**Product:** a short duplex multimode fibre patch cord, LC plugs at one end and SC plugs at the other.

**Who and why**
- Data-centre technicians link newer LC equipment to older SC panels in full, running racks.

**Must fit**
- LC duplex ports, IEC 61754-20: two 4.47 mm square plugs, 6.25 mm apart; ferrules 1.249 mm; contact force 5 to 6 N with the ferrule pushed back 0.5 mm.
- SC duplex ports, IEC 61754-4: two housings 8.95 x 7.35 mm, 12.7 mm apart; ferrules 2.499 mm; contact force 7.8 to 11.8 N at 0.3 mm.
- 50/125 fibre, send crossed to receive.

**Room**
- LC end: 14 mm wide, 12 mm high. SC end: 25 x 10 mm.
- Either end: 75 mm from its front, with the tips protected, to the rear of its bend relief.
- Trays are full: 2.5 mm across at most along the run, away from the plugs.
- 20 g at most for a 1.1 m cord.

**Use**
- Plugged and released from the aisle by one hand, no tools, neighbours in place. LC release takes 15 N at most.
- A pull on the cable never unlocks a plug. Each end bears 40 N straight and 15 N sideways.
- Send and receive can be swapped on site at one end, with a small blade at most.
- Fibre never bent below 30 mm radius.
- 500 matings; -10 to +60 °C; dry and indoors. Tips protected until use.
- At most 0.5 dB lost per connector.
- Rigid housings in a flame-retardant (V-0) grade.

**Business**
- 200,000 a year. A cheap product, bought by the box.
- We are a cable-assembly maker with a small-parts shop. We can't grind ferrules or draw fibre. Plugs are put together by hand at benches, so joints must close without screws or fixtures.

**Design reasoning**

**What the ports leave open**

The two standards fix the noses, the ferrules and the catches. My work is behind them: bringing two fibres into one tail, carrying the cable's pull past the glass, and letting one hand release two plugs at once.

The tray limit settles the cable. Two 1.6 mm legs side by side measure 3.2 mm, over the 2.5 allowed. I take one round 2.0 mm cable with two buffered fibres in aramid yarn. Each end then needs a place where the fibres spread to the plug pitch.

**Spreading the fibres without a tight bend**

Each fibre shifts sideways by two equal arcs, so R = (L² + d²) / 4d, for a shift d over a length L. At the LC end d is 3.125 mm and L is 24.4 mm, which gives R48. A short metal post, to which the yarn is crimped, can sit at the rear of the shell.

At the SC end d is 6.35 mm. The same short post leaves L at 24.1 mm and R at 24 mm, which fails the limit of 30. I could make the wide body 8 mm longer, with the short post at its rear. The end would be no longer overall, but it would stay 19.6 mm wide for another 8 mm, in a full rack. Instead the post itself gets an 8 mm flare with a flat, wide funnel, inside the boot where there is room anyway. L becomes 32.1 mm and R 42.

**Carrying the pull**

Pull runs from yarn to crimp sleeve, post, shell and plug. The LC post's flange is 4.2 mm square ahead of a 3.9 mm round cradle, so 40 N bears on 5.7 mm², or 7 N/mm². The SC flange is 8.8 x 4.2 mm and bears at under 4 N/mm². The fibres run free inside the shells, which also lets the ferrules move back.

The posts are die-cast zinc, nickel plated: one core forms the funnel, and the grooves and barb come from the die halves. The sleeve is cut from aluminium tube. Its tail closes on the jacket, and adhesive-lined shrink tube bonds over it.

**Sprung ferrules**

I buy each ferrule pressed into its brass barrel or holder, with a PTFE guide tube. A hexagon keys it. With stainless wire at G = 70 GPa, k = Gd⁴ / 8D³n:

- LC: 0.35 mm wire, 1.8 mm mean diameter, 8 coils: 2.81 N/mm x 1.9 mm = 5.3 N mated.
- SC: 0.5 mm wire, 2.9 mm mean diameter, 5 coils: 4.48 N/mm x 2.1 mm = 9.4 N mated.

Each ferrule can go back 0.9 mm before its tail meets a stop.

**One thumb, two LC latches**

Each LC plug has its own latch. If a technician presses them separately, one left up keeps the cord locked. A lever across both tails solves that. On one of the plugs it would stop the two from trading places, so it belongs to the shell. It overhangs both tails with 0.05 mm of play, and a rib under the thumb pad lands on the roof before a hard thumb overbends the latches. I estimate 12 N on the ribbed pad to free the ears.

For swapping send and receive, the shell must open again, which rules out welding or glue. The lower shell's side walls carry four lips that snap over the upper shell. A blade between the lips spreads a wall, and a gap at each front corner lets it lift the cover. The plugs' rear caps, one yellow and one brown, sit in round cradles and lift out.

**Two SC plugs in one grip**

SC plugs release when an outer housing slides back over an inner one. Two separate outer housings can be pulled unevenly, so I make both as one moulding with a ribbed grip. It slides 2.0 mm. Ramps in it spread the port's hooks to 7.2 mm, past ridges 6.6 mm across. The cable's pull reaches only the inner housings, so it can't unlock them.

Behind the grip, two identical Y halves hold the rear bodies and the post. The grip slides over their front and the boot's hood covers their rear, so both help to keep them shut. Two lugs in the grip snap into recesses in the halves and limit its forward slide.

The rear bodies are turned brass. Between a 3.6 mm spring pocket and a 4.3 mm outside only 0.35 mm of wall is left. Every feature is round, so they come off the bar in one chucking.

**Materials and tools**

The rigid housings are injection moulded in PA6 V0, which meets the flame rule by grade and which we can fill into thin walls. The shells and Y halves part on the fibre axis, with openings through the floor under each snap, so the snaps need no slides. The upper shell needs a slide from each side for the gap under its lever, and so do the Y halves for their side slits. The grip needs front and rear slides, plus two small ones for its side panels.

The boots are TPE of 85 Shore A, slotted in turn above and below, then at the sides. They are 0.3 mm tight on the posts and strip off their cores. The dust caps are LDPE, gripping the ferrules by 0.09 mm. Metal stays confined to small parts, to keep the mass down.

**Order at the bench**

1. Thread boots, shrink tubes, sleeves, posts, rear parts and springs onto the cable.
2. Fill the ferrules with epoxy, feed in the stripped fibres, cure and cleave.
3. Snap the plug bodies onto their rear parts.
4. Lay plugs and posts into the lower shell and one Y half, and snap on the other halves.
5. Crimp, shrink the tubes, push the boots home.
6. Polish and inspect the tips.
7. Snap the SC grip on from the front, measure the loss, cap, coil and tie.

Polishing comes late, so a spoilt tip costs a nearly finished cord. In return the tips aren't handled through the crimping.

**Check against the brief**

- Port sizes and pitches: met as drawn, 4.47 mm square at 6.25 and 8.95 x 7.35 at 12.7, ferrules 1.249 and 2.499. PA6 takes up moisture and swells, so gauge conditioned parts.
- Contact force: SC met, 9.4 N for 7.8 to 11.8. LC 5.3 N nominal for 5 to 6, to be tested: 0.1 mm of free length is worth 0.28 N, so the springs need sampling.
- LC end: met, 12 of 14 wide, 10.7 of 12 high, 55.7 of 75 long.
- SC end: met, 22.5 of 25 wide, 8.7 of 10 high over the keys, 73 of 75 long. It is 63.9 to the boot's end, and the shrink tube stiffens another 9 mm of cable, which I count as bend relief. That is why the tube is only 22 mm long: one of 30 mm would make 81 mm and miss the 75.
- Cable: met, 2.0 mm of 2.5; the shrink tube makes it 2.9 mm close behind the SC boot.
- Mass: estimated at 14 g, to be weighed.
- 40 N pull: to be tested, at 44 N for margin. If play puts it all on one LC plug, the rear cap's barbs see 40 N on 0.97 mm², or 41 N/mm², about the yield of conditioned PA6. The latch's leaf bends too, since the ears sit 0.9 mm above its root: 40 x 0.89 / 0.34 = 105 N/mm², too much unless the port's roof holds the ears down. Before release the barbs must be taller, and the leaf nearer the ears' height or that support shown.
- 15 N sideways: to be tested, at 19.4 N for margin, SC first. The crimp sits 12.3 mm behind the flange, and 15 N there presses with 15 x 13.1 / 2.15 = 91 N on the rear edge of a seat 2.15 mm long, before the boot takes its share. That tries to part the Y halves at the rear, where only the soft hood holds them. This stays open: they need snaps beside the post.
- Bend radius: met with the ferrules forward and no sideways pull, R42 and R48 inside the ends; the coil is about 160 mm across. To be tested under the sideways pull, and when mated: the ferrules push 0.3 to 0.5 mm of fibre back, and if it can't slip on into the cable it bows tighter than 30 mm, and I need a looser cable.
- Release: one hand and no tools, met in layout; reach between neighbours is to be tried in a full panel. The 15 N at the LC lever is to be tested: my 12 N is for conditioned PA6, and dry it is over twice as stiff, so the ribbed pad must move toward the lever's tip.
- Cable pull can't unlock: met at SC by the load path. At LC a pull lifts the ears further into the catch.
- Polarity: met. Each 50/125 fibre runs from the left plug at one end to the right plug at the other, and the LC plugs can be swapped with a blade.
- 500 matings: to be tested. The LC latch strains about 2.5% each time.
- Temperature and loss: to be tested; loss is measured on every cord.
- Flame rating: met by grade, to be tested at the thinnest places, 0.25 mm at the edges of the LC cover's lip pockets and 0.3 mm at the SC nose.
- Tips: capped against dust; nothing seals out water.
- Closing by hand: met in layout for the housings and boots, which snap or push on without screws; the SC inner housing's snap is to be tested. The crimps need a hand tool, and the shrink tubes heat.
- Cost: not costed, nor is the bench time for 200,000 a year worked out; both are due before release.

design.py (build123d, millimetres) builds the pieces and their assembly, and ends with product, the parts list, where each made piece names the folder of its shop programs. Its other words: bodies: what moves as one, the first standing still; joins: how the copies of a body hold; joints: a tree, each at 0 in the pose drawn; holds_by: the pair that keeps a setting, or hand, or load; loose: taken away before the rest moves; flexible: thin and springy; stops: copies that meet at the end of a range; followers: pushed along until they touch; springs: their two ends; cables: drawn only; order: each copy with the way it comes from, and how far; show: about six seconds of the product at work; set: formed after fitting; in_place: wound, tied or threaded where it sits; limbs: a latch, tab or flap that bends as part of its piece; yearly: how many are made in a year; spec: the ratings, loads, sizes and flows of such a product; tools: tool points with their payload. Part 1 of 2:

FILE: design.py
"""LC to SC duplex multimode patch cord, with one boot at each end.

In each end and each of its pieces, X runs along the fibres toward the tips and Z is up from the fibre axis.
"""
import math

from build123d import *


cable_d = 2.0
fibre_d, glass_d, ferrule_bore = 0.5, 0.125, 0.127  # buffered fibre, bare fibre and its bore
snug, running = 0.05, 0.1  # play a side: trapped pieces, sliding pieces; also small steps and chamfers
overtravel = 0.15  # a snap can go this far past its catch
draft, core_draft = 1.0, 0.5
edge_r, lead = 0.5, 0.3  # rounded edges; chamfers and lead-ins
mated = {"LC": 0.5, "SC": 0.3}  # an adapter pushes each ferrule back this far: to 9.9 (LC) and 7.0 (SC) before the catch
cap_grip, cap_room = 0.09, 0.6  # a dust cap's bore under the ferrule's size, and its room ahead of the tip

# LC plug body, IEC 61754-20; x = 0 at its nose
lc_pitch, lc_frame, lc_frame_r, lc_length = 6.25, 4.47, 0.4, 12.1
lc_recess_d, lc_recess_depth, lc_catch, lc_tip = 3.1, 3.4, -8.6, 1.8
latch_front, latch_root, latch_knee, latch_end = -1.2, -2.4, -4.4, -13.5
latch_angle, arm_angle, latch_press = 12, 20, 14  # it rises ahead of the catch, and behind it; it goes down until its ears lie on the frame
latch_gap, latch_t, latch_root_w, latch_arm_t, latch_w, latch_bead_r = 0.4, 0.8, 3.2, 1.2, 2.3, 0.4
ear_w, ear_front, ear_crest, ear_nose = 4.3, -6.6, -7.9, 0.3
lc_window_x, lc_window_l, lc_window_h = -9.0, 0.9, 1.6
lc_socket, lc_socket_front, lc_slit_w, lc_slit_l = 3.2, -7.6, 0.6, 6.5  # socket for the rear cap, slit so that it spreads

# LC ferrule with its barrel and guide tube, and its spring
lc_ferrule_d, lc_ferrule_l, lc_ferrule_out, lc_pedestal = 1.249, 6.4, 4.95, 0.8
barrel_af, barrel_nose_d, barrel_cone, barrel_flange_l, barrel_tail_d = 2.4, 1.9, 30, 1.75, 1.35
guide_d, guide_bore, guide_l, guide_in = 0.9, 0.7, 6.0, 2.0
lc_wire, lc_spring_d, lc_coils, lc_fitted, lc_free, lc_travel = 0.35, 2.15, 8, 5.2, 6.6, 0.9
barrel_x = lc_tip - lc_ferrule_out
barrel_l = barrel_flange_l + lc_fitted - lc_travel
lc_spring_seat = barrel_x - barrel_flange_l - lc_fitted
guide_end = barrel_x - barrel_l + guide_in - guide_l

# LC rear cap; x = 0 at the plug body's rear, and the collar's length includes the snap's overtravel
collar_l = 1.9
stem_l, stem_barb, stem_barb_h, cap_bore, cap_flange_w = 4.3, 0.35, 1.4, 1.1, 3.9
neck_d, neck_l, flange, flange_l = 3.6, 1.4, 4.2, 1.1  # the SC rear body and the posts share the flange's sizes

# Crimp posts and sleeves; x = 0 behind a post's flange
post_flange_l, post_d, post_l, post_barb_d, post_barb_l = 0.8, 3.8, 4.3, 4.5, 1.2
land_d, land_l, land_grooves, land_pitch, land_groove_w = 2.6, 2.7, 2, 0.8, 0.4
post_mouth, post_throat, post_bore = 2.4, 2.2, 1.3  # a funnel, in which the two fibres close up
flare_l, flare_spread = 8.0, 4.6  # the SC post's funnel is longer and wider by these
sleeve_af, sleeve_neck_l, sleeve_tail_d, sleeve_tail_l, sleeve_bite = 3.1, 0.5, 2.7, 1.5, 1.8
end_wall = neck_l - 2 * snug
post_inset = end_wall + snug
rib_t, rib_bore = 0.8, 3.2
room_h = flange + 2 * snug
sleeve_l = land_l + sleeve_neck_l + sleeve_tail_l

# LC shells; x = 0 at their front
shell_l, shell_w, shell_h, shell_wall = 18.0, 12.0, 6.3, 0.75
shell_front_l, shell_rear_l, shell_waist_w, shell_neck_w, shell_rear_w, shell_rear_r = 4.0, 3.0, 8.6, 7.8, 8.6, 1.6
lip_l, lip_pitch, lip_reach, lip_t, lip_window = 2.6, 6.4, 0.5, 0.7, 1.0  # two lips on each side wall
skirt_t, skirt_z = 0.6, 0.6  # ribs under the upper shell's edges stiffen it and lead the lips over
pry_l, pry_h = 1.0, 0.4  # a gap at each front corner, open into the cradle
lever_root, lever_knee, lever_tip, lever_top = -15.0, -3.5, 1.2, 7.5
lever_depths = [(-12.0, 0.85), (-8.8, 0.65), (-7.6, 1.2), (lever_knee, 1.2), (-1.0, 0.6), (lever_tip, 0.6)]  # (x, depth): leaf, thumb pad, tip
lever_root_w, lever_mid_w, lever_w = 5.8, 6.6, 8.8
lever_pivot, lever_press = -10.6, 13  # the bending lever turns as if about this place
lever_stop, lever_stop_w = -7.2, 3.2  # a rib under the rear of the thumb pad takes a hard thumb
notch_r, notch_depth = 2.0, 1.1
lever_ribs, lever_rib_pitch, lever_rib_r, lever_rib_h = 7, 0.8, 0.35, 0.18
shell_x, shell_waist = -lc_length - collar_l, shell_rear_l - shell_l
lc_post_x = shell_x - shell_l + post_inset
lever_slope = (lever_top - shell_h / 2) / (lever_knee - lever_root)

# Boots, of 85 Shore A: (x, diameter) along the outside; x = 0 at the mouth
lc_boot = [(0, 5.6), (-8.0, 4.9), (-19.6, 3.3)]
sc_boot = [(0, 8.2), (-10.0, 7.4), (-27.0, 5.6)]
hood_l, hood_h, hood_r, hood_wall, hump_l = 6.0, 7.1, 4.0, 0.7, 1.5  # the SC boot's wide mouth, over the Y halves
lc_slots = dict(first=-7.9, pitch=3.05, width=0.6, web=1.4)
sc_slots = dict(first=-10.8, pitch=3.8, width=0.6, web=2.2)
slot_pairs = 4
boot_grip, crimp_room = 0.3, 3.6  # a boot's bore: so much under its post's size, and round the crimp
lc_shrink_wall, lc_shrink_l, shrink_grip = 0.25, 7.0, 0.09
sc_shrink_wall, sc_shrink_l, sc_straight = 0.45, 22.0, 8.0  # the cable lies straight for so much behind the tube, before it coils
lc_exit_d, sc_exit_d = cable_d + running, cable_d + 2 * sc_shrink_wall + running

# Dust caps; x = 0 at the plug's nose
lc_cap_l, lc_cap_d, lc_cap_neck_d, lc_cap_rim_d, lc_cap_rim_l = 4.1, 3.8, 3.6, 4.4, 0.8
lc_cap_spigot_d, lc_cap_spigot_l = 2.9, 2.0
sc_cap_l, sc_cap_head_d, sc_cap_head_l, sc_cap_neck_d, sc_cap_r = 4.8, 5.6, 3.3, 4.3, 0.8
lc_cap_grip_l, sc_cap_grip_l = 0.9, 1.7  # they grip this far behind the tip, and slide on with less than the ferrule spring's force

# SC inner housing, IEC 61754-4; x = 0 at its nose
sc_pitch, sc_nose, sc_nose_l, sc_corner = 12.7, 5.5, 7.3, 1.4
sc_recess_d, sc_recess_depth, sc_catch, sc_tip = 4.8, 5.3, -5.1, 2.2
ridge_w, ridge_h, ridge_front, ridge_crest = 6.6, 2.7, -3.6, -4.6
inner_w, inner_l, inner_wall, inner_hole = 7.0, 16.5, 0.8, 3.0
inner_window_l, inner_window_w, inner_slit = 1.8, 5.2, 2.4
leg_l, leg_slit = 4.8, 1.0  # two legs spring over the rear body's collar, and the grip's walls then keep them shut

# SC ferrule with its holder and guide tube, its spring and the rear body
sc_ferrule_d, sc_ferrule_l, sc_pedestal = 2.499, 10.5, 1.9
holder_af, holder_flange_l, holder_tail_d = 3.5, 2.8, 2.3
sc_guide_d, sc_guide_bore, sc_guide_l = 1.7, 1.4, 7.8  # it lines the rear body's bore
sc_wire, sc_spring_d, sc_coils, sc_fitted, sc_free, sc_travel = 0.5, 3.4, 5, 5.6, 7.4, 0.9
rear_d, rear_l, rear_pocket, rear_barb_d, rear_barb_l, rear_catch = 4.3, 5.0, 3.6, 5.1, 1.2, 2.2
rear_neck_d, rear_bore = 3.2, 2.0
holder_x = -sc_recess_depth - inner_wall
holder_l = holder_flange_l + sc_fitted - sc_travel
sc_spring_seat = holder_x - holder_flange_l - sc_fitted

# SC grip with its two outer housings, IEC 61754-4; x = 0 at its front
grip_x, stroke = -2.0, 2.0  # it lies pulled back, and slides forward by the stroke
housing_w, housing_h, housing_l, housing_lead = 8.95, 7.35, 12.0, 0.7
grip_w, grip_h, grip_l, grip_r = 22.5, 8.2, 24.0, 0.4
key_w, key_h, key_l, key_x = 1.7, 0.9, 4.6, -7.1
mark_x, mark_y, mark_l, mark_w, mark_step = -10.5, 1.9, 1.0, 2.8, 0.3
grooves, groove_first, groove_pitch, groove_w, groove_depth = 6, -14.6, 1.05, 0.5, 0.3
panel_x, panel_l, panel_h, panel_depth = -22.1, 2.2, 5.6, 0.3
bridge_l, channel_l, channel_h, side_notch_l, side_notch_h = 1.5, 7.0, 4.6, 8.6, 1.8
ramp_toe, entry_toe, entry_l = 5.1, 6.0, 1.2  # across the release ramps' toes, and across the ramps that let the hooks in
lug_x, lug_w, lug_catch = -22.3, 3.0, 0.45  # lugs under the wide roof and floor keep the grip on the Y halves
grip_stop = -sc_nose_l - grip_x

# Y halves, two of one moulding; x = 0 at their front
y_w, tongue_l = 19.6, 10.5
y_l, y_h, y_wall = 15.5, 5.7, 0.8
y_slit_l, y_slit_h, y_slit_z, y_slit_depth = 2.0, 0.6, 1.35, 0.4
hook_x, hook_w, hook_t, hook_l, hook_barb, hook_head, hook_gap = -5.5, 3.0, 0.6, 1.7, 0.5, 1.1, 0.9
peg_x, peg_y, peg_d, peg_l, peg_boss_d = -2.2, 2.2, 1.2, 1.6, 2.6
y_x = -inner_l - snug
y_floor, hook_y = (y_h - room_h) / 2, y_w / 2 - y_wall - hook_gap
sc_post_x = y_x - y_l + post_inset
pocket_front = y_x - grip_x + running

lc_end = Location((73, 5, shell_h / 2), (0, 0, 4.5))
sc_end = Location((-96, 7, grip_h / 2), (0, 0, 177))
coil = [(-1.6, 1.7, 5.1), (23, 7.2, 4.6), (37, 13.5, 4), (56.5, 27, 3), (69, 45.5, 2), (76.5, 69, 2), (75, 104, 2), (62, 134, 2.6),
        (31.5, 161.5, 3), (-4.5, 169, 3), (-35, 159.5, 3), (-65, 129.5, 3.1), (-75.5, 103, 3), (-78, 79, 2.4), (-69.5, 47.5, 2),
        (-54.5, 26.5, 2), (-36.5, 13.5, 2), (-19.5, 6, 2.4),
        (-1.6, 2.7, 3.3), (23, 7, 2.3), (39.5, 15.7, 1.8), (57, 35, 1), (70.5, 72, 1), (71, 103, 1), (59.5, 133.5, 1), (31.5, 160, 1),
        (-4, 167.5, 1), (-35, 158.5, 1), (-65.5, 132, 1), (-78.5, 104, 1), (-82, 71, 1), (-73.5, 41.5, 1), (-58.5, 21.5, 1),
        (-40.5, 9, 1), (-23.5, 2.8, 1.4), (-1.6, 0.7, 3.3)]
tie_at, tie_d, tie_r, tie_bend = (-1.6, 1.7, 3.9), 1.2, 2.95, 2.0
tie_steps = [-1.7, -2.0, -2.5, -2.7, -2.5, -1.9, -1.4, -0.7, 0, 0.9, 2.1, 2.7, 2.5, 2.0, 1.7, 1.6, 1.7]  # x at each eighth of a turn
tie_tails = [(0.8, 6.0, -2.2), (-0.4, 4.2, -3.2), (-1.4, 2.0, -3.25)], [(1.8, -1.9, -3.25), (2.2, -3.8, -3.1)]


def section(*corners):
    """Half section of a round piece about X, from its (x, diameter) corners."""
    return Face(Wire.make_polygon([(x, d / 2, 0) for x, d in corners]))


def both_sides(*corners):
    """An outline that is symmetric about X, from the (x, width) of its corners."""
    return [(x, w / 2) for x, w in corners] + [(x, -w / 2) for x, w in reversed(corners)]


def across(x):
    return Plane.YZ.offset(x)


def over_corners(af):
    return af / math.cos(math.radians(30))


def oval(d, spread):
    """A circle that is drawn out sideways."""
    return Ellipse((d + spread) / 2, d / 2) if spread else Circle(d / 2)


def latch_z(x):
    """Height of the latch's underside."""
    leaf, arm = max(latch_knee - max(x, lc_catch), 0), max(lc_catch - x, 0)
    return lc_frame / 2 + latch_gap + leaf * math.tan(math.radians(latch_angle)) + arm * math.tan(math.radians(arm_angle))


def lever_z(x):
    """Height of the lever's top."""
    return min(shell_h / 2 + (x - lever_root) * lever_slope, lever_top)


def lever_underside():
    """(x, z) from the heel of the gap under the lever to its tip."""
    return [(x, lever_z(x) - depth) for x, depth in lever_depths]


def lever_hinge():
    return lever_pivot, lever_z(lever_pivot) - lever_depths[0][1] / 2


def barrel_cone_x(d):
    """How far behind the barrel's nose its cone has this diameter."""
    return -(d - barrel_nose_d) / 2 / math.tan(math.radians(barrel_cone))


def dust_cap_bore(mouth, tip, d, grip_l):
    """(x, diameter) from the mouth inward: a cone that leads the ferrule, and a short land that grips it."""
    land, floor = tip - grip_l, tip + cap_room
    return [(mouth, d + 2 * running), (land - lead, d + running), (land, d - cap_grip), (floor, d - cap_grip), (floor, 0)]


# ---------------------------------------------------------------- LC end

def lc_body_bore():
    """Cone seat, hexagon pocket, square socket and its slits, from the rear."""
    pocket_af = barrel_af + 2 * running
    wide = over_corners(pocket_af) + snug
    seat_d = barrel_nose_d + 2 * (lc_recess_depth + barrel_x) * math.tan(math.radians(barrel_cone))
    with BuildPart() as bore:
        with BuildSketch(Plane.YZ):
            RegularPolygon(pocket_af / 2, 6, major_radius=False)
        extrude(amount=-lc_length)
        revolve(section((-lc_recess_depth, 0), (-lc_recess_depth, seat_d), (barrel_x + barrel_cone_x(wide), wide),
                        (lc_socket_front, wide), (lc_socket_front, 0)), Axis.X, mode=Mode.INTERSECT)
        with BuildSketch(across(-lc_length)):
            Rectangle(lc_socket + snug, lc_socket + snug)
        extrude(amount=lc_length + lc_socket_front, taper=core_draft)
        with BuildSketch(across(-lc_length)):
            Rectangle(lc_slit_w, lc_frame)
        extrude(amount=lc_slit_l)
    return bore.part


def make_lc_body():
    top, root_top = lc_frame / 2, latch_z(latch_root) + latch_t
    bead_front, bead_z = latch_end + 2 * latch_bead_r, lever_underside()[-1][1] - snug - latch_bead_r
    with BuildPart() as body:
        with BuildSketch(Plane.YZ):
            RectangleRounded(lc_frame, lc_frame, lc_frame_r)
        extrude(amount=-lc_length)
        chamfer(body.faces().sort_by(Axis.X)[-1].edges(), lead)
        with BuildSketch(Plane.XZ) as root:  # the thin, wide part of the latch, which bends
            Polygon((latch_front, top), (latch_front, root_top), (latch_knee, root_top), (lc_catch, latch_z(lc_catch) + latch_t),
                    *[(x, latch_z(x)) for x in (lc_catch, latch_knee, latch_root)], (latch_root, top), align=None)
            fillet(root.vertices().group_by(Axis.X)[-1].sort_by(Axis.Y)[-1], edge_r)
            fillet(root.vertices().sort_by_distance((latch_root, latch_z(latch_root), 0))[0], 2 * running)
        extrude(amount=latch_root_w / 2, both=True)
        with BuildSketch(Plane.XZ):  # stiff arm, with a bead for the lever
            Polygon((latch_knee, root_top), *[(x, latch_z(x) + latch_arm_t) for x in (ear_front, lc_catch, bead_front)], (bead_front, bead_z),
                    (latch_end, bead_z), *[(x, latch_z(x)) for x in (latch_end, lc_catch, latch_knee)], align=None)
            with Locations((latch_end + latch_bead_r, bead_z)):
                Circle(latch_bead_r)
        extrude(amount=latch_w / 2, both=True)
        with BuildSketch(Plane.XZ):  # ears; their tops lie level when the latch is down
            Polygon((ear_front, latch_z(ear_front)), (ear_front, latch_z(ear_front) + ear_nose),
                    *[(x, latch_z(x) + latch_t) for x in (ear_crest, lc_catch)], (lc_catch, latch_z(lc_catch)), align=None)
        extrude(amount=ear_w / 2, both=True)
        revolve(section((0, 0), (0, lc_recess_d + snug), (-lc_recess_depth, lc_recess_d - snug), (-lc_recess_depth, 0)), Axis.X, mode=Mode.SUBTRACT)
        add(lc_body_bore(), mode=Mode.SUBTRACT)
        with Locations((lc_window_x, 0, 0)):
            Box(lc_window_l, lc_frame, lc_window_h, mode=Mode.SUBTRACT)
    return body.part


def make_rear_cap():
    stem = lc_socket - 2 * snug
    catch = lc_length + lc_window_x - lc_window_l / 2
    seat, spring_room = lc_length + lc_spring_seat, lc_spring_d + 3 * snug
    end = -collar_l - neck_l - flange_l
    with BuildPart() as cap:
        with BuildSketch(across(-collar_l)):
            RectangleRounded(lc_frame, lc_frame, lc_frame_r)
        extrude(amount=collar_l - overtravel)
        with BuildSketch(across(stem_l)):
            Rectangle(stem, stem)
        extrude(amount=-stem_l - overtravel)
        with BuildSketch():  # barbs
            Polygon(*both_sides((catch, lc_socket + 2 * stem_barb), (catch + lc_window_l - snug, stem)), align=None)
        extrude(amount=stem_barb_h / 2, both=True)
        with BuildSketch(across(-collar_l)):
            Circle(neck_d / 2)
        extrude(amount=-neck_l)
        with BuildSketch(across(end)):
            RectangleRounded(cap_flange_w, flange, lc_frame_r)
        extrude(amount=flange_l)
        revolve(section((stem_l, 0), (stem_l, spring_room + snug), (seat, spring_room), (seat, cap_bore),
                        (end, cap_bore + 2 * running), (end, 0)), Axis.X, mode=Mode.SUBTRACT)
    return cap.part


def flange_bore(seat, ferrule_d, length, tube_d, bore):
    """(x, diameter) through a barrel or holder from its tail: the guide tube's seat with a lead-in, the fibre's bore, the ferrule's seat."""
    return [(-length, tube_d + running), (running - length, tube_d), (guide_in - length, tube_d), (guide_in - length, bore),
            (seat, bore), (seat, ferrule_d), (0, ferrule_d)]


def make_lc_barrel():
    seat, wide = lc_ferrule_out - lc_ferrule_l, over_corners(barrel_af) + running
    with BuildPart() as barrel:
        revolve(section((0, barrel_nose_d), (barrel_cone_x(wide), wide), (-barrel_flange_l, wide), (-barrel_flange_l, barrel_tail_d),
                        (-barrel_l, barrel_tail_d), *flange_bore(seat, lc_ferrule_d, barrel_l, guide_d, guide_bore)), Axis.X)
        with BuildSketch(Plane.YZ):
            RegularPolygon(barrel_af / 2, 6, major_radius=False)
        extrude(amount=-barrel_l, mode=Mode.INTERSECT)
    return barrel.part


def side_wall_frame():
    """Middle of the inner face of the +Y side wall: X along it, Y outward."""
    run, rise = -shell_front_l - shell_waist, (shell_w - shell_waist_w) / 2
    return Location((-shell_front_l - run / 2, shell_w / 2 - rise / 2 - shell_wall, 0), (0, 0, math.degrees(math.atan2(rise, run))))


def across_wall(x):
    return Plane(side_wall_frame() * across(x).location)


def side_wall_plan(more=0):
    """Corners of the +Y side wall; with more, of the room that it needs."""
    front, rear = -shell_front_l + more, shell_waist - more
    return [(front, shell_w / 2 + more), (rear, shell_waist_w / 2 + more),
            (rear, shell_waist_w / 2 - shell_wall - 2 * more), (front, shell_w / 2 - shell_wall - more)]


def post_seat(rear, spread=0):
    """What a half takes out for a crimp post: the flange's slot, the cradle and the way for the fibres."""
    with BuildPart() as seat:
        with Locations((rear + post_inset + post_flange_l / 2, 0, 0)):
            Box(post_flange_l + 2 * snug, room_h + spread, room_h)
        for d, length in (post_d + 2 * snug, -post_inset), (rib_bore, post_flange_l + snug + rib_t + running):
            with BuildSketch(across(rear + post_inset)):
                oval(d, spread)
            extrude(amount=length)
    return seat.part


def cradles(pitch, d):
    """Seats in a front wall for the necks of two plugs."""
    with BuildPart() as seats:
        with BuildSketch(Plane.YZ):
            with GridLocations(pitch, 0, 2, 1):
                Circle(d / 2 + snug)
        extrude(amount=-neck_l)
    return seats.part


def shell_room():
    with BuildPart() as room:
        with BuildSketch():
            Polygon(*both_sides((-end_wall, shell_w - 2 * shell_wall), (-shell_front_l, shell_w - 2 * shell_wall),
                                (shell_waist, shell_waist_w - 2 * shell_wall)), align=None)
        extrude(amount=room_h / 2, taper=draft)
        add(cradles(lc_pitch, neck_d))
        add(post_seat(-shell_l))
    return room.part


def shell_half():
    """What both shells share: a shallow tray above the fibre axis, with seats for two rear caps and the post."""
    with BuildPart() as half:
        with BuildSketch():
            Polygon(*both_sides((0, shell_w), (-shell_front_l, shell_w), (shell_waist, shell_waist_w)), align=None)
        extrude(amount=shell_h / 2, taper=draft)
        fillet(half.faces().sort_by(Axis.Z)[-1].edges().sort_by(Axis.X)[1:], edge_r)
        for x, width in (-shell_l, shell_rear_w), (shell_waist + running, shell_neck_w):  # the rear block flares toward the boot
            with BuildSketch(across(x)) as block:
                Rectangle(width, shell_h / 2, align=(Align.CENTER, Align.MIN))
                fillet(block.vertices().group_by(Axis.Y)[-1], shell_rear_r)
        loft(ruled=True)
        add(shell_room(), mode=Mode.SUBTRACT)
    return half.part


def lip_windows():
    """Openings in the lower shell's floor, up to the underside of each lip."""
    with BuildPart() as windows:
        with BuildSketch(Plane.XY.offset(-shell_h / 2)):
            with Locations(side_wall_frame()):
                with Locations((0, snug - lip_window / 2)), GridLocations(lip_pitch, 0, 2, 1):
                    Rectangle(lip_l + 2 * running, lip_window + 2 * snug)
        extrude(amount=shell_h - lip_t, taper=core_draft)
        mirror(about=Plane.XZ)
    return windows.part


def make_lower_shell():
    top = shell_h / 2
    with BuildPart() as wall:
        with BuildSketch():
            Polygon(*side_wall_plan(), align=None)
        extrude(amount=top, dir=(0, 0, 1), taper=draft)
        with BuildSketch(*[across_wall(side * lip_pitch / 2) for side in (1, -1)]):
            Polygon((2 * running, top - lip_t), (2 * running, top), (0, top), (-lip_reach, top - lip_t + running), (-lip_reach, top - lip_t), align=None)
        extrude(amount=lip_l / 2, both=True)
        mirror(about=Plane.XZ)
    with BuildPart() as shell:
        add(mirror(shell_half(), Plane.XY, mode=Mode.PRIVATE))
        add(wall.part)
        add(lip_windows(), mode=Mode.SUBTRACT)
    return shell.part

def make_upper_shell():
    top, slant = shell_h / 2, math.degrees(math.atan(lever_slope))
    with BuildPart() as lever:
        with BuildSketch(Plane.XZ) as side:
            Polygon((lever_root, top), (lever_depths[0][0], top), *lever_underside(), (lever_tip, lever_top), (lever_knee, lever_top), align=None)
            fillet(side.vertices().group_by(Axis.X)[-1].sort_by(Axis.Y)[-1], edge_r)
            fillet(side.vertices().sort_by_distance((*lever_underside()[0], 0))[0], lead)
            with Locations(Location((lever_knee, lever_top), slant)):
                with Locations(*[(-(k + 0.5) * lever_rib_pitch, lever_rib_h - lever_rib_r) for k in range(lever_ribs)]):
                    Circle(lever_rib_r)
        extrude(amount=lever_w / 2, both=True)
        with BuildSketch():
            with BuildLine():
                Polyline((lever_knee, lever_w / 2), (lever_tip, lever_w / 2), (lever_tip, 0), (lever_root, 0), (lever_root, lever_root_w / 2))
                ThreePointArc((lever_root, lever_root_w / 2), ((lever_root + lever_knee) / 2, lever_mid_w / 2), (lever_knee, lever_w / 2))
            make_face()
            mirror(about=Plane.XZ)
            with Locations((lever_tip + notch_r - notch_depth, 0)):
                Circle(notch_r, mode=Mode.SUBTRACT)
        extrude(amount=2 * lever_top, both=True, mode=Mode.INTERSECT)
        with BuildSketch(Plane.XZ):  # the stop, whose foot lies flat on the roof when the lever is pressed
            with Locations((lever_stop, lever_z(lever_stop) - edge_r)):
                Rectangle(rib_t, top, align=(Align.CENTER, Align.MAX))
            with Locations(Location(lever_hinge(), lever_press) * Pos(0, top - lever_hinge()[1])):
                Rectangle(shell_l, top, align=(Align.MIN, Align.MAX), mode=Mode.SUBTRACT)
        extrude(amount=lever_stop_w / 2, both=True)
    edge, inside = -2 * snug, -2 * snug - lip_reach - skirt_t
    with BuildPart() as skirts:
        with BuildSketch(across_wall(0)):
            Polygon((edge, room_h / 2 + running), (inside - snug, room_h / 2 + running), (inside, skirt_z), (edge - lip_reach, skirt_z), (edge, room_h / 2), align=None)
        extrude(amount=(lip_pitch + lip_l) / 2 + edge_r, both=True)
        mirror(about=Plane.XZ)
    with BuildPart() as room:  # for a side wall of the lower shell and its lips; a blade between the lips spreads the wall, and one at the front lifts the cover
        with BuildSketch():
            Polygon(*side_wall_plan(snug), align=None)
        extrude(amount=top, dir=(0, 0, 1))
        with Locations(side_wall_frame() * Pos(0, 0, top)):
            Box(lip_pitch + lip_l + 4 * running, 2 * (lip_reach + running), 2 * (lip_t + snug))
        with Locations((0, shell_w / 2, 0)):
            Box(2 * pry_l, shell_w - lc_pitch, 2 * pry_h)
        mirror(about=Plane.XZ)
    with BuildPart() as shell:
        add(shell_half())
        add(skirts.part)
        add(room.part, mode=Mode.SUBTRACT)
        add(lever.part)
    return shell.part


def make_lc_dust_cap():
    rim = lc_cap_l - lc_cap_rim_l
    with BuildPart() as cap:
        revolve(section((lc_cap_l, 0), (lc_cap_l, lc_cap_rim_d), (rim, lc_cap_rim_d), (rim, lc_cap_d), (0, lc_cap_neck_d),
                        (0, lc_cap_spigot_d), (-lc_cap_spigot_l, lc_cap_spigot_d - running),
                        *dust_cap_bore(-lc_cap_spigot_l, lc_tip, lc_ferrule_d, lc_cap_grip_l)), Axis.X)
        fillet(cap.faces().sort_by(Axis.X)[-1].edges(), lead)
    return cap.part


# ---------------------------------------------------------------- SC end

def sc_inner_bore():
    """Ferrule hole, hexagon pocket and round socket, from the rear."""
    socket_front = rear_l - inner_l + overtravel
    with BuildPart() as bore:
        with BuildSketch(across(socket_front)):
            RegularPolygon(holder_af / 2 + running, 6, major_radius=False)
        extrude(amount=holder_x - socket_front, taper=core_draft / 2)
        revolve(section((-sc_recess_depth, 0), (-sc_recess_depth, inner_hole), (socket_front, inner_hole), (socket_front, rear_d + snug / 2),
                        (-inner_l, rear_d + 2.5 * snug), (-inner_l, 0)), Axis.X)
    return bore.part


def sc_nose_outline(play=0):
    """Its corners are cut away, so that the grip's ramps reach under the adapter's hooks."""
    with BuildSketch() as nose:
        Rectangle(sc_nose + 2 * play, sc_nose + 2 * play)
        chamfer(nose.vertices(), sc_corner + play / 2)
    return nose.sketch


def make_sc_inner():
    with BuildPart() as inner:
        with BuildSketch(Plane.YZ):
            add(sc_nose_outline())
        extrude(amount=-sc_nose_l)
        chamfer(inner.faces().sort_by(Axis.X)[-1].edges(), running)
        with BuildSketch(across(-sc_nose_l)):
            RectangleRounded(inner_w, sc_nose, lead)
        extrude(amount=sc_nose_l - inner_l)
        with BuildSketch():  # ridges for the adapter's hooks
            Polygon(*both_sides((ridge_front, sc_nose), (ridge_crest, ridge_w), (sc_catch, ridge_w)), align=None)
        extrude(amount=ridge_h / 2, both=True)
        revolve(section((0, 0), (0, sc_recess_d + running), (-sc_recess_depth, sc_recess_d), (-sc_recess_depth, 0)), Axis.X, mode=Mode.SUBTRACT)
        add(sc_inner_bore(), mode=Mode.SUBTRACT)
        with BuildSketch():  # window and slits: the sides are long legs, whose jaws spring over the rear body's collar
            with Locations((rear_catch - inner_l, 0)):
                Rectangle(inner_window_l, inner_window_w, align=(Align.MIN, Align.CENTER))
                Rectangle(rear_catch, inner_slit, align=(Align.MAX, Align.CENTER))
                with GridLocations(0, inner_window_w - leg_slit, 1, 2):
                    SlotOverall(leg_l, leg_slit, align=(Align.MIN, Align.CENTER))
        extrude(amount=sc_nose / 2, both=True, mode=Mode.SUBTRACT)
    return inner.part


def make_sc_holder():
    seat, wide = sc_tip - sc_ferrule_l - holder_x, over_corners(holder_af) + running
    with BuildPart() as holder:
        revolve(section((0, holder_af - running), (-lead, wide), (-holder_flange_l, wide), (-holder_flange_l, holder_tail_d),
                        (-holder_l, holder_tail_d), *flange_bore(seat, sc_ferrule_d, holder_l, sc_guide_d, sc_guide_bore)), Axis.X)
        with BuildSketch(Plane.YZ):
            RegularPolygon(holder_af / 2, 6, major_radius=False)
        extrude(amount=-holder_l, mode=Mode.INTERSECT)
    return holder.part


def rear_body_outline():
    """(x, diameter) along the outside; x = 0 at the inner housing's rear."""
    return [(rear_l, rear_d), (rear_catch + rear_barb_l, rear_d), (rear_catch + 2 * running, rear_barb_d), (rear_catch, rear_barb_d), (rear_catch, rear_d),
            (0, rear_d), (0, rear_neck_d), (-neck_l, rear_neck_d), (-neck_l, flange), (-neck_l - flange_l, flange)]


def make_sc_rear_body():
    seat, end = sc_spring_seat + inner_l, -neck_l - flange_l
    with BuildPart() as body:
        revolve(section(*rear_body_outline(), (end, rear_bore), (seat, rear_bore), (seat, rear_pocket), (rear_l, rear_pocket)), Axis.X)
    return body.part


def grip_bore():
    """Rooms for the two inner housings and the Y halves' tongue, with the side windows and release ramps, from the rear."""
    wide = inner_w + 2 * running
    with BuildPart() as one:
        with BuildSketch(Plane.YZ):
            add(sc_nose_outline(running))
        extrude(amount=grip_stop, taper=-core_draft)
        with BuildSketch(across(grip_stop)):
            Rectangle(wide, sc_nose + 3 * running)
        extrude(amount=pocket_front - grip_stop, taper=-core_draft / 2)
        with BuildSketch(across(-bridge_l)):
            Rectangle(wide, ridge_h + 2 * running)
        extrude(amount=grip_stop + bridge_l)
        with BuildSketch():  # ramps that start under the tips of the adapter's hooks, and lift them over the ridges within the stroke
            Polygon(*both_sides((sc_catch + stroke, wide), (grip_stop, wide)), align=None)
            Polygon(*both_sides((sc_catch + stroke, wide), (grip_stop, ramp_toe)), align=None, mode=Mode.SUBTRACT)
        extrude(amount=channel_h / 2, both=True)
    with BuildPart() as bore:
        with GridLocations(0, sc_pitch, 1, 2):
            add(one.part)
        with BuildSketch(across(pocket_front)):
            Rectangle(y_w + 4 * running, y_h + 2 * running)
        extrude(amount=-grip_l - pocket_front, taper=-core_draft)
    return bore.part


def grip_channels():
    """Ways for the adapter's hooks along both sides of each housing; each starts with a ramp and ends in a notch."""
    wide = inner_w + 2 * running
    with BuildPart() as one:
        for height, length in (channel_h, channel_l), (side_notch_h, side_notch_l):
            with BuildSketch():
                Rectangle(length, housing_w, align=(Align.MAX, Align.CENTER))
                Polygon(*both_sides((0, entry_toe), (-entry_l, wide), (-length, wide)), align=None, mode=Mode.SUBTRACT)
            extrude(amount=height / 2, both=True)
    with BuildPart() as channels:
        with GridLocations(0, sc_pitch, 1, 2):
            add(one.part)
    return channels.part


def lug_way():
    """Opening between the two housings, back to the square faces of the lugs."""
    with BuildPart() as opening:
        with BuildSketch(across(lug_x)):
            Rectangle(lug_w, y_h + 4 * running)
        extrude(amount=-lug_x, taper=-core_draft)
    return opening.part


def make_sc_grip():
    with BuildPart() as housing:
        with BuildSketch() as plan:
            Rectangle(housing_l + edge_r, housing_w, align=(Align.MAX, Align.CENTER))
            chamfer(plan.vertices().group_by(Axis.X)[-1], housing_lead)
        extrude(amount=housing_h / 2, taper=core_draft)
        chamfer(housing.faces().sort_by(Axis.Z)[-1].edges().sort_by(Axis.X)[1:], lead)
    with BuildPart() as grip:
        with BuildSketch():
            with Locations((-housing_l, 0)):
                Rectangle(grip_l - housing_l, grip_w, align=(Align.MAX, Align.CENTER))
        extrude(amount=grip_h / 2, taper=core_draft)
        fillet(grip.faces().sort_by(Axis.Z)[-1].edges(), grip_r)
        with GridLocations(0, sc_pitch, 1, 2):
            add(housing.part)
        mirror(about=Plane.XY)
        with BuildSketch(*[across(groove_first - k * groove_pitch) for k in range(grooves)]):
            Rectangle(2 * grip_w, 2 * grip_h)
            RectangleRounded(grip_w - 2 * groove_depth, grip_h - 2 * groove_depth, edge_r, mode=Mode.SUBTRACT)
        extrude(amount=groove_w / 2, both=True, mode=Mode.SUBTRACT)
        with BuildSketch(Plane.XY.offset(housing_h / 2)):  # keys
            with Locations((key_x, 0)), GridLocations(0, sc_pitch, 1, 2):
                RectangleRounded(key_l, key_w, edge_r)
        extrude(amount=key_h)
        with Locations((mark_x, 0, housing_h / 2)), GridLocations(0, sc_pitch + 2 * mark_y, 1, 2):  # sight slots
            Box(mark_l, mark_w, housing_h / 2, mode=Mode.SUBTRACT)
        with Locations((-housing_l, 0, housing_h / 2)), GridLocations(0, sc_pitch + housing_w, 1, 2):  # a step from each slot to the outer edge
            Box(housing_l + mark_x + mark_l / 2, housing_w - 2 * mark_y - mark_w, 2 * mark_step, align=(Align.MIN, Align.CENTER, Align.CENTER), mode=Mode.SUBTRACT)
        with Locations((panel_x, 0, 0)), GridLocations(0, grip_w, 1, 2):
            Box(panel_l, 2 * panel_depth, panel_h, mode=Mode.SUBTRACT)
        add(grip_bore(), mode=Mode.SUBTRACT)
        add(grip_channels(), mode=Mode.SUBTRACT)
        add(lug_way(), mode=Mode.SUBTRACT)
        with BuildSketch(Plane.XZ):  # lugs
            roof, tip = y_h / 2 + 2 * running, y_h / 2 - lug_catch
            Polygon((lug_x, roof + running), (-grip_l, roof + running), (-grip_l, roof), (lug_x - lead, tip), (lug_x, tip), align=None)
            mirror(about=Plane.XZ)
        extrude(amount=lug_w / 2, both=True)
    return grip.part


def hook_windows():
    """Openings in a Y half's floor: down to the back of its own hook's barb, and down to the ledge for the other half's."""
    with BuildPart() as windows:
        with Locations((hook_x, hook_y, -hook_l)):
            Box(hook_w + 2 * edge_r, hook_gap, hook_l + y_h / 2, align=(Align.CENTER, Align.MIN, Align.MIN))
        with Locations((hook_x, y_wall - y_w / 2, hook_l - snug)):
            Box(hook_w + 2 * running, 2 * hook_gap + hook_t, y_h / 2, align=(Align.CENTER, Align.MIN, Align.MIN))
    return windows.part


def lug_recess(wall=0):
    """Plan of the recess in which one of the grip's lugs slides by the stroke; with wall, of the pad behind it."""
    with BuildSketch() as plan:
        with Locations((lug_x - y_x + wall, 0)):
            Rectangle(grip_l + lug_x + stroke + 2 * wall, lug_w + 2 * (lead + wall), align=(Align.MAX, Align.CENTER))
    return plan.sketch


def spigot_plan(inset=0):
    """The rear of the Y halves, which the boot's hood covers; x = 0 at the rear."""
    with BuildSketch() as plan:
        with Locations((inset, 0)):
            Rectangle(y_l - tongue_l, y_w - 2 * (hood_wall + inset), align=(Align.MIN, Align.CENTER))
        fillet(plan.vertices().group_by(Axis.X)[0], hood_r - hood_wall - inset)
    return plan.sketch


def y_room():
    boss_l = post_inset + post_flange_l + snug + rib_t
    with BuildPart() as room:
        with BuildSketch():
            Rectangle(tongue_l - y_wall, y_w - 2 * y_wall, align=(Align.MAX, Align.CENTER))
            with Locations((-y_l, 0)):
                add(spigot_plan(y_wall))
                Rectangle(2 * boss_l, room_h + flare_spread + 2 * rib_t, mode=Mode.SUBTRACT)
            Rectangle(2 * end_wall, y_w, mode=Mode.SUBTRACT)
            with Locations((peg_x, 0)), GridLocations(0, 2 * peg_y, 1, 2):
                Circle(peg_boss_d / 2, mode=Mode.SUBTRACT)
            with Locations((hook_x, -hook_y - snug)):  # ledge for the other half's hook
                Rectangle(hook_w, hook_gap, align=(Align.CENTER, Align.MAX), mode=Mode.SUBTRACT)
        extrude(amount=room_h / 2)
        with BuildSketch(Plane.XY.offset(room_h / 2)):
            add(lug_recess(y_floor))
        extrude(amount=-lug_catch - running, mode=Mode.SUBTRACT)
        with Locations((peg_x, -peg_y, 0)):
            Cylinder(peg_d / 2 + snug, 2 * (peg_l + lead))
        add(cradles(sc_pitch, rear_neck_d))
        add(post_seat(-y_l, flare_spread))
    return room.part


def make_y_half():
    back, tip = hook_y - hook_t, -hook_l - hook_head
    with BuildPart() as half:
        with BuildSketch():
            Rectangle(tongue_l, y_w, align=(Align.MAX, Align.CENTER))
            with Locations((-y_l, 0)):
                add(spigot_plan())
        extrude(amount=y_h / 2)
        add(y_room(), mode=Mode.SUBTRACT)
        with BuildSketch():
            with Locations((peg_x, peg_y)):
                Circle(peg_d / 2)
        extrude(amount=-peg_l)
        add(hook_windows(), mode=Mode.SUBTRACT)
        with BuildSketch(across(hook_x)):  # the hook stands on the floor, and leaves the side wall whole
            Polygon((hook_y, room_h / 2), (back, room_h / 2), (back, tip), (hook_y - running, tip),
                    (hook_y + hook_barb, -hook_l - running), (hook_y + hook_barb, -hook_l), (hook_y, -hook_l), align=None)
        extrude(amount=hook_w / 2, both=True)
        with BuildSketch(Plane.XY.offset(y_h / 2)):
            add(lug_recess())
        extrude(amount=-lug_catch - running, mode=Mode.SUBTRACT)
        add(y_slits(), mode=Mode.SUBTRACT)
    return half.part


def y_slits():
    with BuildPart() as slits:
        with Locations((-tongue_l, 0, y_slit_z)), GridLocations(0, y_w - y_slit_depth, 1, 2):
            Box(y_slit_l, y_slit_depth, y_slit_h, align=(Align.MIN, Align.CENTER, Align.CENTER))
    return slits.part


def make_sc_dust_cap():
    """Its spigot seats on the floor of the housing's recess, clear of the polished tip."""
    head = sc_cap_l - sc_cap_head_l
    with BuildPart() as cap:
        revolve(section((sc_cap_l, 0), (sc_cap_l, sc_cap_head_d - running), (head, sc_cap_head_d), (head, sc_cap_neck_d),
                        (-sc_recess_depth, sc_cap_neck_d - 2 * running), *dust_cap_bore(-sc_recess_depth, sc_tip, sc_ferrule_d, sc_cap_grip_l)), Axis.X)
        fillet(cap.faces().sort_by(Axis.X)[-1].edges(), sc_cap_r)
    return cap.part


# ---------------------------------------------------------------- both ends

def post_funnel(flare=0, spread=0):
    """The bore of a post, from its mouth."""
    with BuildPart() as funnel:
        for x, d, wider in (post_flange_l, post_mouth, spread), (-flare, post_throat, 0):
            with BuildSketch(across(x)):
                oval(d, wider)
        loft()
        end = -flare - post_l - land_l
        revolve(section((-flare, 0), (-flare, post_throat), (end + land_l, post_bore + running), (end, post_bore), (end, 0)), Axis.X)
    return funnel.part


def post_flare():
    """The SC post between its flange and the boot's seat."""
    with BuildPart() as flare:
        for x, wider in (0, flare_spread), (-flare_l, 0):
            with BuildSketch(across(x)):
                oval(post_d, wider)
        loft()
    return flare.part


def make_crimp_post(flare=0, spread=0):
    """Flange, seat and barb for the boot, and a grooved land with a lead-in for the yarn."""
    barb, land, end = post_barb_l - post_l - flare, -post_l - flare, -post_l - land_l - flare
    with BuildPart() as post:
        with BuildSketch(Plane.YZ):
            Rectangle(flange + spread, flange)
        extrude(amount=post_flange_l)
        if flare:
            add(post_flare())
        revolve(section((-flare, 0), (-flare, post_d), (barb, post_d), (barb, post_barb_d), (barb - 2 * running, post_barb_d), (land, post_d - boot_grip),
                        (land, land_d), (end + lead, land_d), (end, land_d - 2 * running), (end, 0)), Axis.X)
        with BuildSketch(*[across(land - k * land_pitch) for k in range(1, land_grooves + 1)]):
            Circle(land_d)
            Circle(land_d / 2 - running, mode=Mode.SUBTRACT)
        extrude(amount=-land_groove_w, mode=Mode.SUBTRACT)
        add(post_funnel(flare, spread), mode=Mode.SUBTRACT)
    return post.part


def make_sc_crimp_post():
    return make_crimp_post(flare_l, flare_spread)


def make_crimp_sleeve():
    """As crimped: a hexagon on the post's land, a round tail on the jacket."""
    neck = -land_l - sleeve_neck_l
    with BuildPart() as sleeve:
        with BuildSketch(Plane.YZ):
            RegularPolygon(sleeve_af / 2, 6, major_radius=False)
        extrude(amount=-land_l)
        revolve(section((-land_l, 0), (-land_l, sleeve_af), (neck, sleeve_tail_d), (-sleeve_l, sleeve_tail_d), (-sleeve_l, 0)), Axis.X)
        revolve(section((0, 0), (0, land_d), (-land_l, land_d), (neck, sleeve_bite), (-sleeve_l, sleeve_bite), (-sleeve_l, 0)), Axis.X, mode=Mode.SUBTRACT)
    return sleeve.part


def make_shrink_tube(wall, length):
    """As shrunk on the sleeve's tail and the jacket."""
    inside = [(0, sleeve_tail_d - shrink_grip), (-sleeve_tail_l, sleeve_tail_d - shrink_grip), (-sleeve_tail_l - sleeve_neck_l, cable_d), (-length, cable_d)]
    with BuildPart() as tube:
        revolve(section(*inside, *[(x, d + 2 * wall) for x, d in reversed(inside)]), Axis.X)
    return tube.part


def boot_bore(outside, exit_d, flare=0):
    """Tight seat on the post with a groove for its barb, room for the crimp, and a cone down to the cable."""
    barb, crimp = post_inset + post_barb_l - post_l - flare, post_inset - post_l - sleeve_l - flare
    with BuildPart() as bore:
        revolve(section((0, 0), (0, post_d), (-lead, post_d - boot_grip), (barb, post_d - boot_grip), (barb, post_barb_d - running),
                        (barb - 2 * running, post_barb_d - running), (barb - post_barb_l, crimp_room), (crimp, crimp_room),
                        (crimp - 1, crimp_room - lead), (outside[-1][0], exit_d), (outside[-1][0], 0)), Axis.X)
        if flare:
            add(post_flare().moved(Pos(post_inset, 0)))
    return bore.part


def make_boot(outside, first, pitch, width, web):
    """The slotted cone, before it is bored."""
    big = outside[0][1]
    with BuildPart() as boot:
        revolve(section((0, 0), *outside, (outside[-1][0], 0)), Axis.X)
        fillet(boot.faces().sort_by(Axis.X)[0].edges(), 2 * running)
        for k in range(2 * slot_pairs):  # slots above and below, then at the sides, in turn
            with BuildSketch(across(first - k * pitch / 2)):
                with PolarLocations(web / 2, 2, start_angle=90 * (k + 1)):
                    Rectangle(big, big, align=(Align.MIN, Align.CENTER))
            extrude(amount=width / 2, both=True, mode=Mode.SUBTRACT)
    return boot.part


def make_lc_boot():
    with BuildPart() as boot:
        add(make_boot(lc_boot, **lc_slots))
        add(boot_bore(lc_boot, lc_exit_d), mode=Mode.SUBTRACT)
    return boot.part


def hood_room():
    with BuildPart() as room:
        with BuildSketch():
            add(spigot_plan())
        extrude(amount=y_h / 2, both=True)
    return room.part

def make_sc_boot():
    mouth, root_d = y_l - tongue_l, sc_boot[0][1]
    with BuildPart() as boot:
        with BuildSketch() as plan:
            with Locations((mouth, 0)):
                Rectangle(hood_l, y_w, align=(Align.MAX, Align.CENTER))
            fillet(plan.vertices().group_by(Axis.X)[0], hood_r)
        extrude(amount=hood_h / 2, both=True)
        fillet(boot.edges().filter_by(Plane.XY), lead)
        revolve(section((mouth - lead, 0), (mouth - lead, hood_h - running), (mouth - hump_l, root_d), (0, root_d), (0, 0)), Axis.X)
        add(make_boot(sc_boot, **sc_slots))
        add(boot_bore(sc_boot, sc_exit_d, flare_l), mode=Mode.SUBTRACT)
        add(hood_room(), mode=Mode.SUBTRACT)
    return boot.part


def make_ferrule(d, length, pedestal):
    """x = 0 at the tip; a funnel at the rear leads the fibre into the bore."""
    with BuildPart() as ferrule:  # the polished dome, 0.03 high at most, is drawn flat
        revolve(section((0, ferrule_bore), (0, pedestal), (pedestal - d, d), (running - length, d), (-length, d - running),
                        (-length, guide_bore), (guide_bore - length, ferrule_bore)), Axis.X)
    return ferrule.part


def make_tube(d, bore, length):
    with BuildPart() as tube:
        with BuildSketch():
            Circle(d / 2)
            Circle(bore / 2, mode=Mode.SUBTRACT)
        extrude(amount=length)
    return tube.part


def make_lc_spring():
    return make_tube(lc_spring_d, lc_spring_d - 2 * lc_wire, lc_fitted)


def make_sc_spring():
    return make_tube(sc_spring_d, sc_spring_d - 2 * sc_wire, sc_fitted)


def make_twist_tie():
    turns = [(x, -tie_r * math.sin(k * math.pi / 4), -tie_r * math.cos(k * math.pi / 4)) for k, x in enumerate(tie_steps)]
    with BuildPart() as tie:
        with BuildLine():
            path = FilletPolyline(*tie_tails[0], *turns, *tie_tails[1], radius=tie_bend)
        with BuildSketch(Plane(path @ 0, z_dir=path % 0)):
            Circle(tie_d / 2)
        sweep()
    return tie.part


lc_plugs = [lc_end * Pos(0, side * lc_pitch / 2) for side in (-1, 1)]
sc_plugs = [sc_end * Pos(0, side * sc_pitch / 2) for side in (1, -1)]
posts = [lc_end * Pos(lc_post_x, 0), sc_end * Pos(sc_post_x - flare_l, 0)]  # where the boots' seats begin
along_x = Rot(0, 90, 0)

if __name__ == "__main__":
    lc_body, rear_cap, lc_barrel, lc_spring, lc_dust_cap = make_lc_body(), make_rear_cap(), make_lc_barrel(), make_lc_spring(), make_lc_dust_cap()
    sc_inner, sc_rear_body, sc_holder, sc_spring, sc_dust_cap = make_sc_inner(), make_sc_rear_body(), make_sc_holder(), make_sc_spring(), make_sc_dust_cap()
    lc_ferrule, sc_ferrule = make_ferrule(lc_ferrule_d, lc_ferrule_l, lc_pedestal), make_ferrule(sc_ferrule_d, sc_ferrule_l, sc_pedestal)
    guide_tube, sc_guide_tube = make_tube(guide_d, guide_bore, guide_l), make_tube(sc_guide_d, sc_guide_bore, sc_guide_l)
    y_half, crimp_sleeve = make_y_half(), make_crimp_sleeve()
    shrink_at = Pos(sleeve_tail_l - post_l - sleeve_l, 0)
    assembly = Compound(children=[
        lc_end * Pos(shell_x, 0) * make_lower_shell(),  # LC lower shell-1
        lc_end * Pos(shell_x, 0) * make_upper_shell(),  # LC upper shell-1
        *[plug * lc_body for plug in lc_plugs],  # LC latch body
        lc_plugs[0] * Pos(-lc_length, 0) * rear_cap,  # Yellow rear cap-1
        lc_plugs[1] * Pos(-lc_length, 0) * rear_cap,  # Brown rear cap-1
        *[plug * Pos(lc_tip, 0) * lc_ferrule for plug in lc_plugs],  # LC ferrule
        *[plug * Pos(barrel_x, 0) * lc_barrel for plug in lc_plugs],  # LC barrel
        *[plug * Pos(guide_end, 0) * along_x * guide_tube for plug in lc_plugs],  # Guide tube
        *[plug * Pos(lc_spring_seat, 0) * along_x * lc_spring for plug in lc_plugs],  # LC spring
        *[plug * lc_dust_cap for plug in lc_plugs],  # LC dust cap
        posts[0] * shrink_at * make_shrink_tube(lc_shrink_wall, lc_shrink_l),  # LC shrink tube-1
        posts[0] * Pos(-post_inset, 0) * make_lc_boot(),  # LC boot-1
        posts[0] * make_crimp_post(),  # Crimp post-1
        sc_end * Pos(sc_post_x, 0) * make_sc_crimp_post(),  # SC crimp post-1
        *[post * Pos(-post_l, 0) * crimp_sleeve for post in posts],  # Crimp sleeve
        *[sc_end * Pos(y_x, 0) * Rot(turn, 0, 0) * y_half for turn in (180, 0)],  # Y half
        sc_end * Pos(grip_x, 0) * make_sc_grip(),  # SC grip-1
        *[plug * sc_inner for plug in sc_plugs],  # SC inner housing
        *[plug * Pos(-inner_l, 0) * sc_rear_body for plug in sc_plugs],  # SC rear body
        *[plug * Pos(sc_tip, 0) * sc_ferrule for plug in sc_plugs],  # SC ferrule
        *[plug * Pos(holder_x, 0) * sc_holder for plug in sc_plugs],  # SC holder
        *[plug * Pos(holder_x - holder_l + guide_in - sc_guide_l, 0) * along_x * sc_guide_tube for plug in sc_plugs],  # SC guide tube
        *[plug * Pos(sc_spring_seat, 0) * along_x * sc_spring for plug in sc_plugs],  # SC spring
        *[plug * sc_dust_cap for plug in sc_plugs],  # SC dust cap
        posts[1] * shrink_at * make_shrink_tube(sc_shrink_wall, sc_shrink_l),  # SC shrink tube-1
        sc_end * Pos(y_x - y_l, 0) * make_sc_boot(),  # SC boot-1
        Pos(tie_at) * make_twist_tie(),  # Twist tie-1
    ])


def at(place, x=0, y=0, z=0):
    return list((place * Pos(x, y, z)).position)


def way(place, sign=1):
    """The direction of that end's tips, or with -1 of its cable."""
    return list(Plane(place).x_dir * sign)


def cable_run(lift=0):
    """The cable's line from the SC post to the LC post."""
    crimp, boot_end = -post_l - land_l, lc_boot[-1][0] - post_inset
    sleeve_end = sleeve_tail_l - post_l - sleeve_l - sc_shrink_l - sc_straight
    line = [at(posts[1], sleeve_end), *coil, at(posts[0], boot_end)]
    bends = [(here, (Vector(after) - Vector(here)).normalized() * (Vector(here) - Vector(before)).length
              + (Vector(here) - Vector(before)).normalized() * (Vector(after) - Vector(here)).length) for before, here, after in zip(line, line[1:], line[2:])]
    run = [(at(posts[1], crimp), way(sc_end, -1)), (line[0], way(sc_end, -1)), *[(here, list(d.normalized())) for here, d in bends],
           (line[-1], way(lc_end)), (at(posts[0], crimp), way(lc_end))]
    return [["cord", [x, y, z + lift], d] for (x, y, z), d in run]


def s_bend(start, end, ahead):
    """Where two equal arcs meet that shift a fibre sideways from start to end."""
    start, end, ahead = Vector(start), Vector(end), Vector(ahead)
    chord = (end - start).normalized()
    return ["cord", list((start + end) / 2), list(chord * 2 * chord.dot(ahead) - ahead)]


def fibre(n, finish):
    """One buffered fibre, from its SC ferrule through the cable to its LC ferrule; it shifts by arcs of R42 in the SC end and R48 in the LC end."""
    lc, sc, run = lc_plugs[n - 1], sc_plugs[n - 1], cable_run((n - 1.5) * fibre_d)
    start, end = at(sc, holder_x - holder_l), at(lc, guide_end)
    return {"d": fibre_d, "finish": finish, "through": [
        [f"SC ferrule {n}", at(sc, sc_tip - sc_ferrule_l), way(sc, -1)], [f"SC ferrule {n}", start, way(sc, -1)],
        s_bend(start, run[0][1], way(sc, -1)), *run, s_bend(run[-1][1], end, way(lc)),
        [f"LC ferrule {n}", end, way(lc)], [f"LC ferrule {n}", at(lc, lc_tip - lc_ferrule_l), way(lc)]]}


def put(copy, direction=None, travel=20):
    return {"put": [copy], "from": direction, "travel": travel} if direction else {"put": [copy]}


aqua, beige, up = "#2fbdb5 plastic", "#e6dccb plastic", [0, 0, 1]
both, rear_caps, crimp_posts = (1, 2), {1: "Yellow rear cap-1", 2: "Brown rear cap-1"}, {1: "Crimp post-1", 2: "SC crimp post-1"}
lc_out, lc_in, sc_out, sc_in = way(lc_end), way(lc_end, -1), way(sc_end), way(sc_end, -1)
cap_off, cable_pull, side_pull = 12, 44, 19.4
plastic = "PA6 V0"
lc_unit = "LC flanged ferrule 1.249, bore 0.127, multimode, with PTFE guide tube"
sc_unit = "SC flanged ferrule 2.499, bore 0.127, multimode, with PTFE guide tube"

product = {
    "name": "LC to SC duplex multimode patch cord",
    "yearly": 200000,
    "pieces": {
        "LC lower shell": {"folder": "lc_lower_shell", "material": plastic, "finish": aqua},
        "LC upper shell": {"folder": "lc_upper_shell", "material": plastic, "finish": aqua},
        "LC latch body": {"folder": "lc_body", "material": plastic, "finish": "#38ab9b plastic"},
        "Yellow rear cap": {"folder": "rear_cap", "material": plastic, "finish": "#d9a00f plastic"},
        "Brown rear cap": {"folder": "rear_cap", "material": plastic, "finish": "#6b4030 plastic"},
        "LC ferrule": {"bought": lc_unit, "material": "ceramic", "finish": "white plastic", "grams": 0.05},
        "LC barrel": {"bought": lc_unit, "material": "brass", "finish": "nickel", "grams": 0.07},
        "Guide tube": {"bought": lc_unit, "material": "PTFE", "finish": "white plastic", "grams": 0.01},
        "LC spring": {"folder": "lc_spring", "material": "stainless steel 304", "finish": "stainless steel"},
        "LC dust cap": {"folder": "lc_dust_cap", "material": "LDPE", "finish": "#f1f0ea plastic"},
        "LC shrink tube": {"bought": "thin-wall adhesive-lined heat-shrink tube 3.2/1.6, 7 long", "material": "polyolefin", "finish": "white plastic", "grams": 0.01},
        "LC boot": {"folder": "lc_boot", "material": "TPE", "finish": "#efeeee plastic"},
        "Crimp post": {"folder": "crimp_post", "material": "zinc", "finish": "nickel"},
        "SC crimp post": {"folder": "sc_crimp_post", "material": "zinc", "finish": "nickel"},
        "Crimp sleeve": {"folder": "crimp_sleeve", "material": "aluminium 3003-H14", "finish": "aluminium", "set": True},
        "Y half": {"folder": "y_half", "material": plastic, "finish": beige},
        "SC grip": {"folder": "sc_grip", "material": plastic, "finish": "#4cc7c3 plastic"},
        "SC inner housing": {"folder": "sc_inner", "material": plastic, "finish": "#4d504c plastic"},
        "SC rear body": {"folder": "sc_rear_body", "material": "brass C360", "finish": "nickel"},
        "SC ferrule": {"bought": sc_unit, "material": "ceramic", "finish": "white plastic", "grams": 0.3},
        "SC holder": {"bought": sc_unit, "material": "brass", "finish": "nickel", "grams": 0.25},
        "SC guide tube": {"bought": sc_unit, "material": "PTFE", "finish": "white plastic", "grams": 0.01},
        "SC spring": {"folder": "sc_spring", "material": "stainless steel 304", "finish": "stainless steel"},
        "SC dust cap": {"folder": "sc_dust_cap", "material": "LDPE", "finish": "black plastic"},
        "SC shrink tube": {"bought": "adhesive-lined heat-shrink tube 4.8/1.6, 22 long", "material": "polyolefin", "finish": "white plastic", "grams": 0.11},
        "SC boot": {"folder": "sc_boot", "material": "TPE", "finish": beige},
        "Twist tie": {"bought": "twist tie, coated wire 1.2, cut to 47", "finish": "black plastic", "grams": 0.1, "flexible": True},
    },
    "bodies": {
        "cord": ["LC lower shell-1"],
        "SC grip": ["SC grip-1"],
        **{f"LC ferrule {n}": [f"LC ferrule-{n}", f"LC barrel-{n}", f"Guide tube-{n}"] for n in both},
        **{f"SC ferrule {n}": [f"SC ferrule-{n}", f"SC holder-{n}", f"SC guide tube-{n}"] for n in both},
        **{f"{end} cap {n}": [f"{end} dust cap-{n}"] for end in ("LC", "SC") for n in both},
    },
    # Epoxy bonds each fibre into its ferrule and fills the barrel or holder; it is left out
    # The SC grip's lugs snap into the Y halves' recesses, where they then slide by the stroke
    "joins": [
        ["LC upper shell-1", "LC lower shell-1", "snap"], ["Y half-2", "Y half-1", "snap"],
        *[join for n, end in zip(both, ("LC", "SC")) for join in (
            [f"LC ferrule-{n}", f"LC barrel-{n}", "press"], [f"Guide tube-{n}", f"LC barrel-{n}", "press"], [rear_caps[n], f"LC latch body-{n}", "snap"],
            [f"SC ferrule-{n}", f"SC holder-{n}", "press"], [f"SC rear body-{n}", f"SC inner housing-{n}", "snap"], ["SC grip-1", f"Y half-{n}", "snap"],
            [f"Crimp sleeve-{n}", crimp_posts[n], "crimp"], [f"{end} shrink tube-1", f"Crimp sleeve-{n}", "press"], [f"{end} boot-1", crimp_posts[n], "snap"])],
    ],
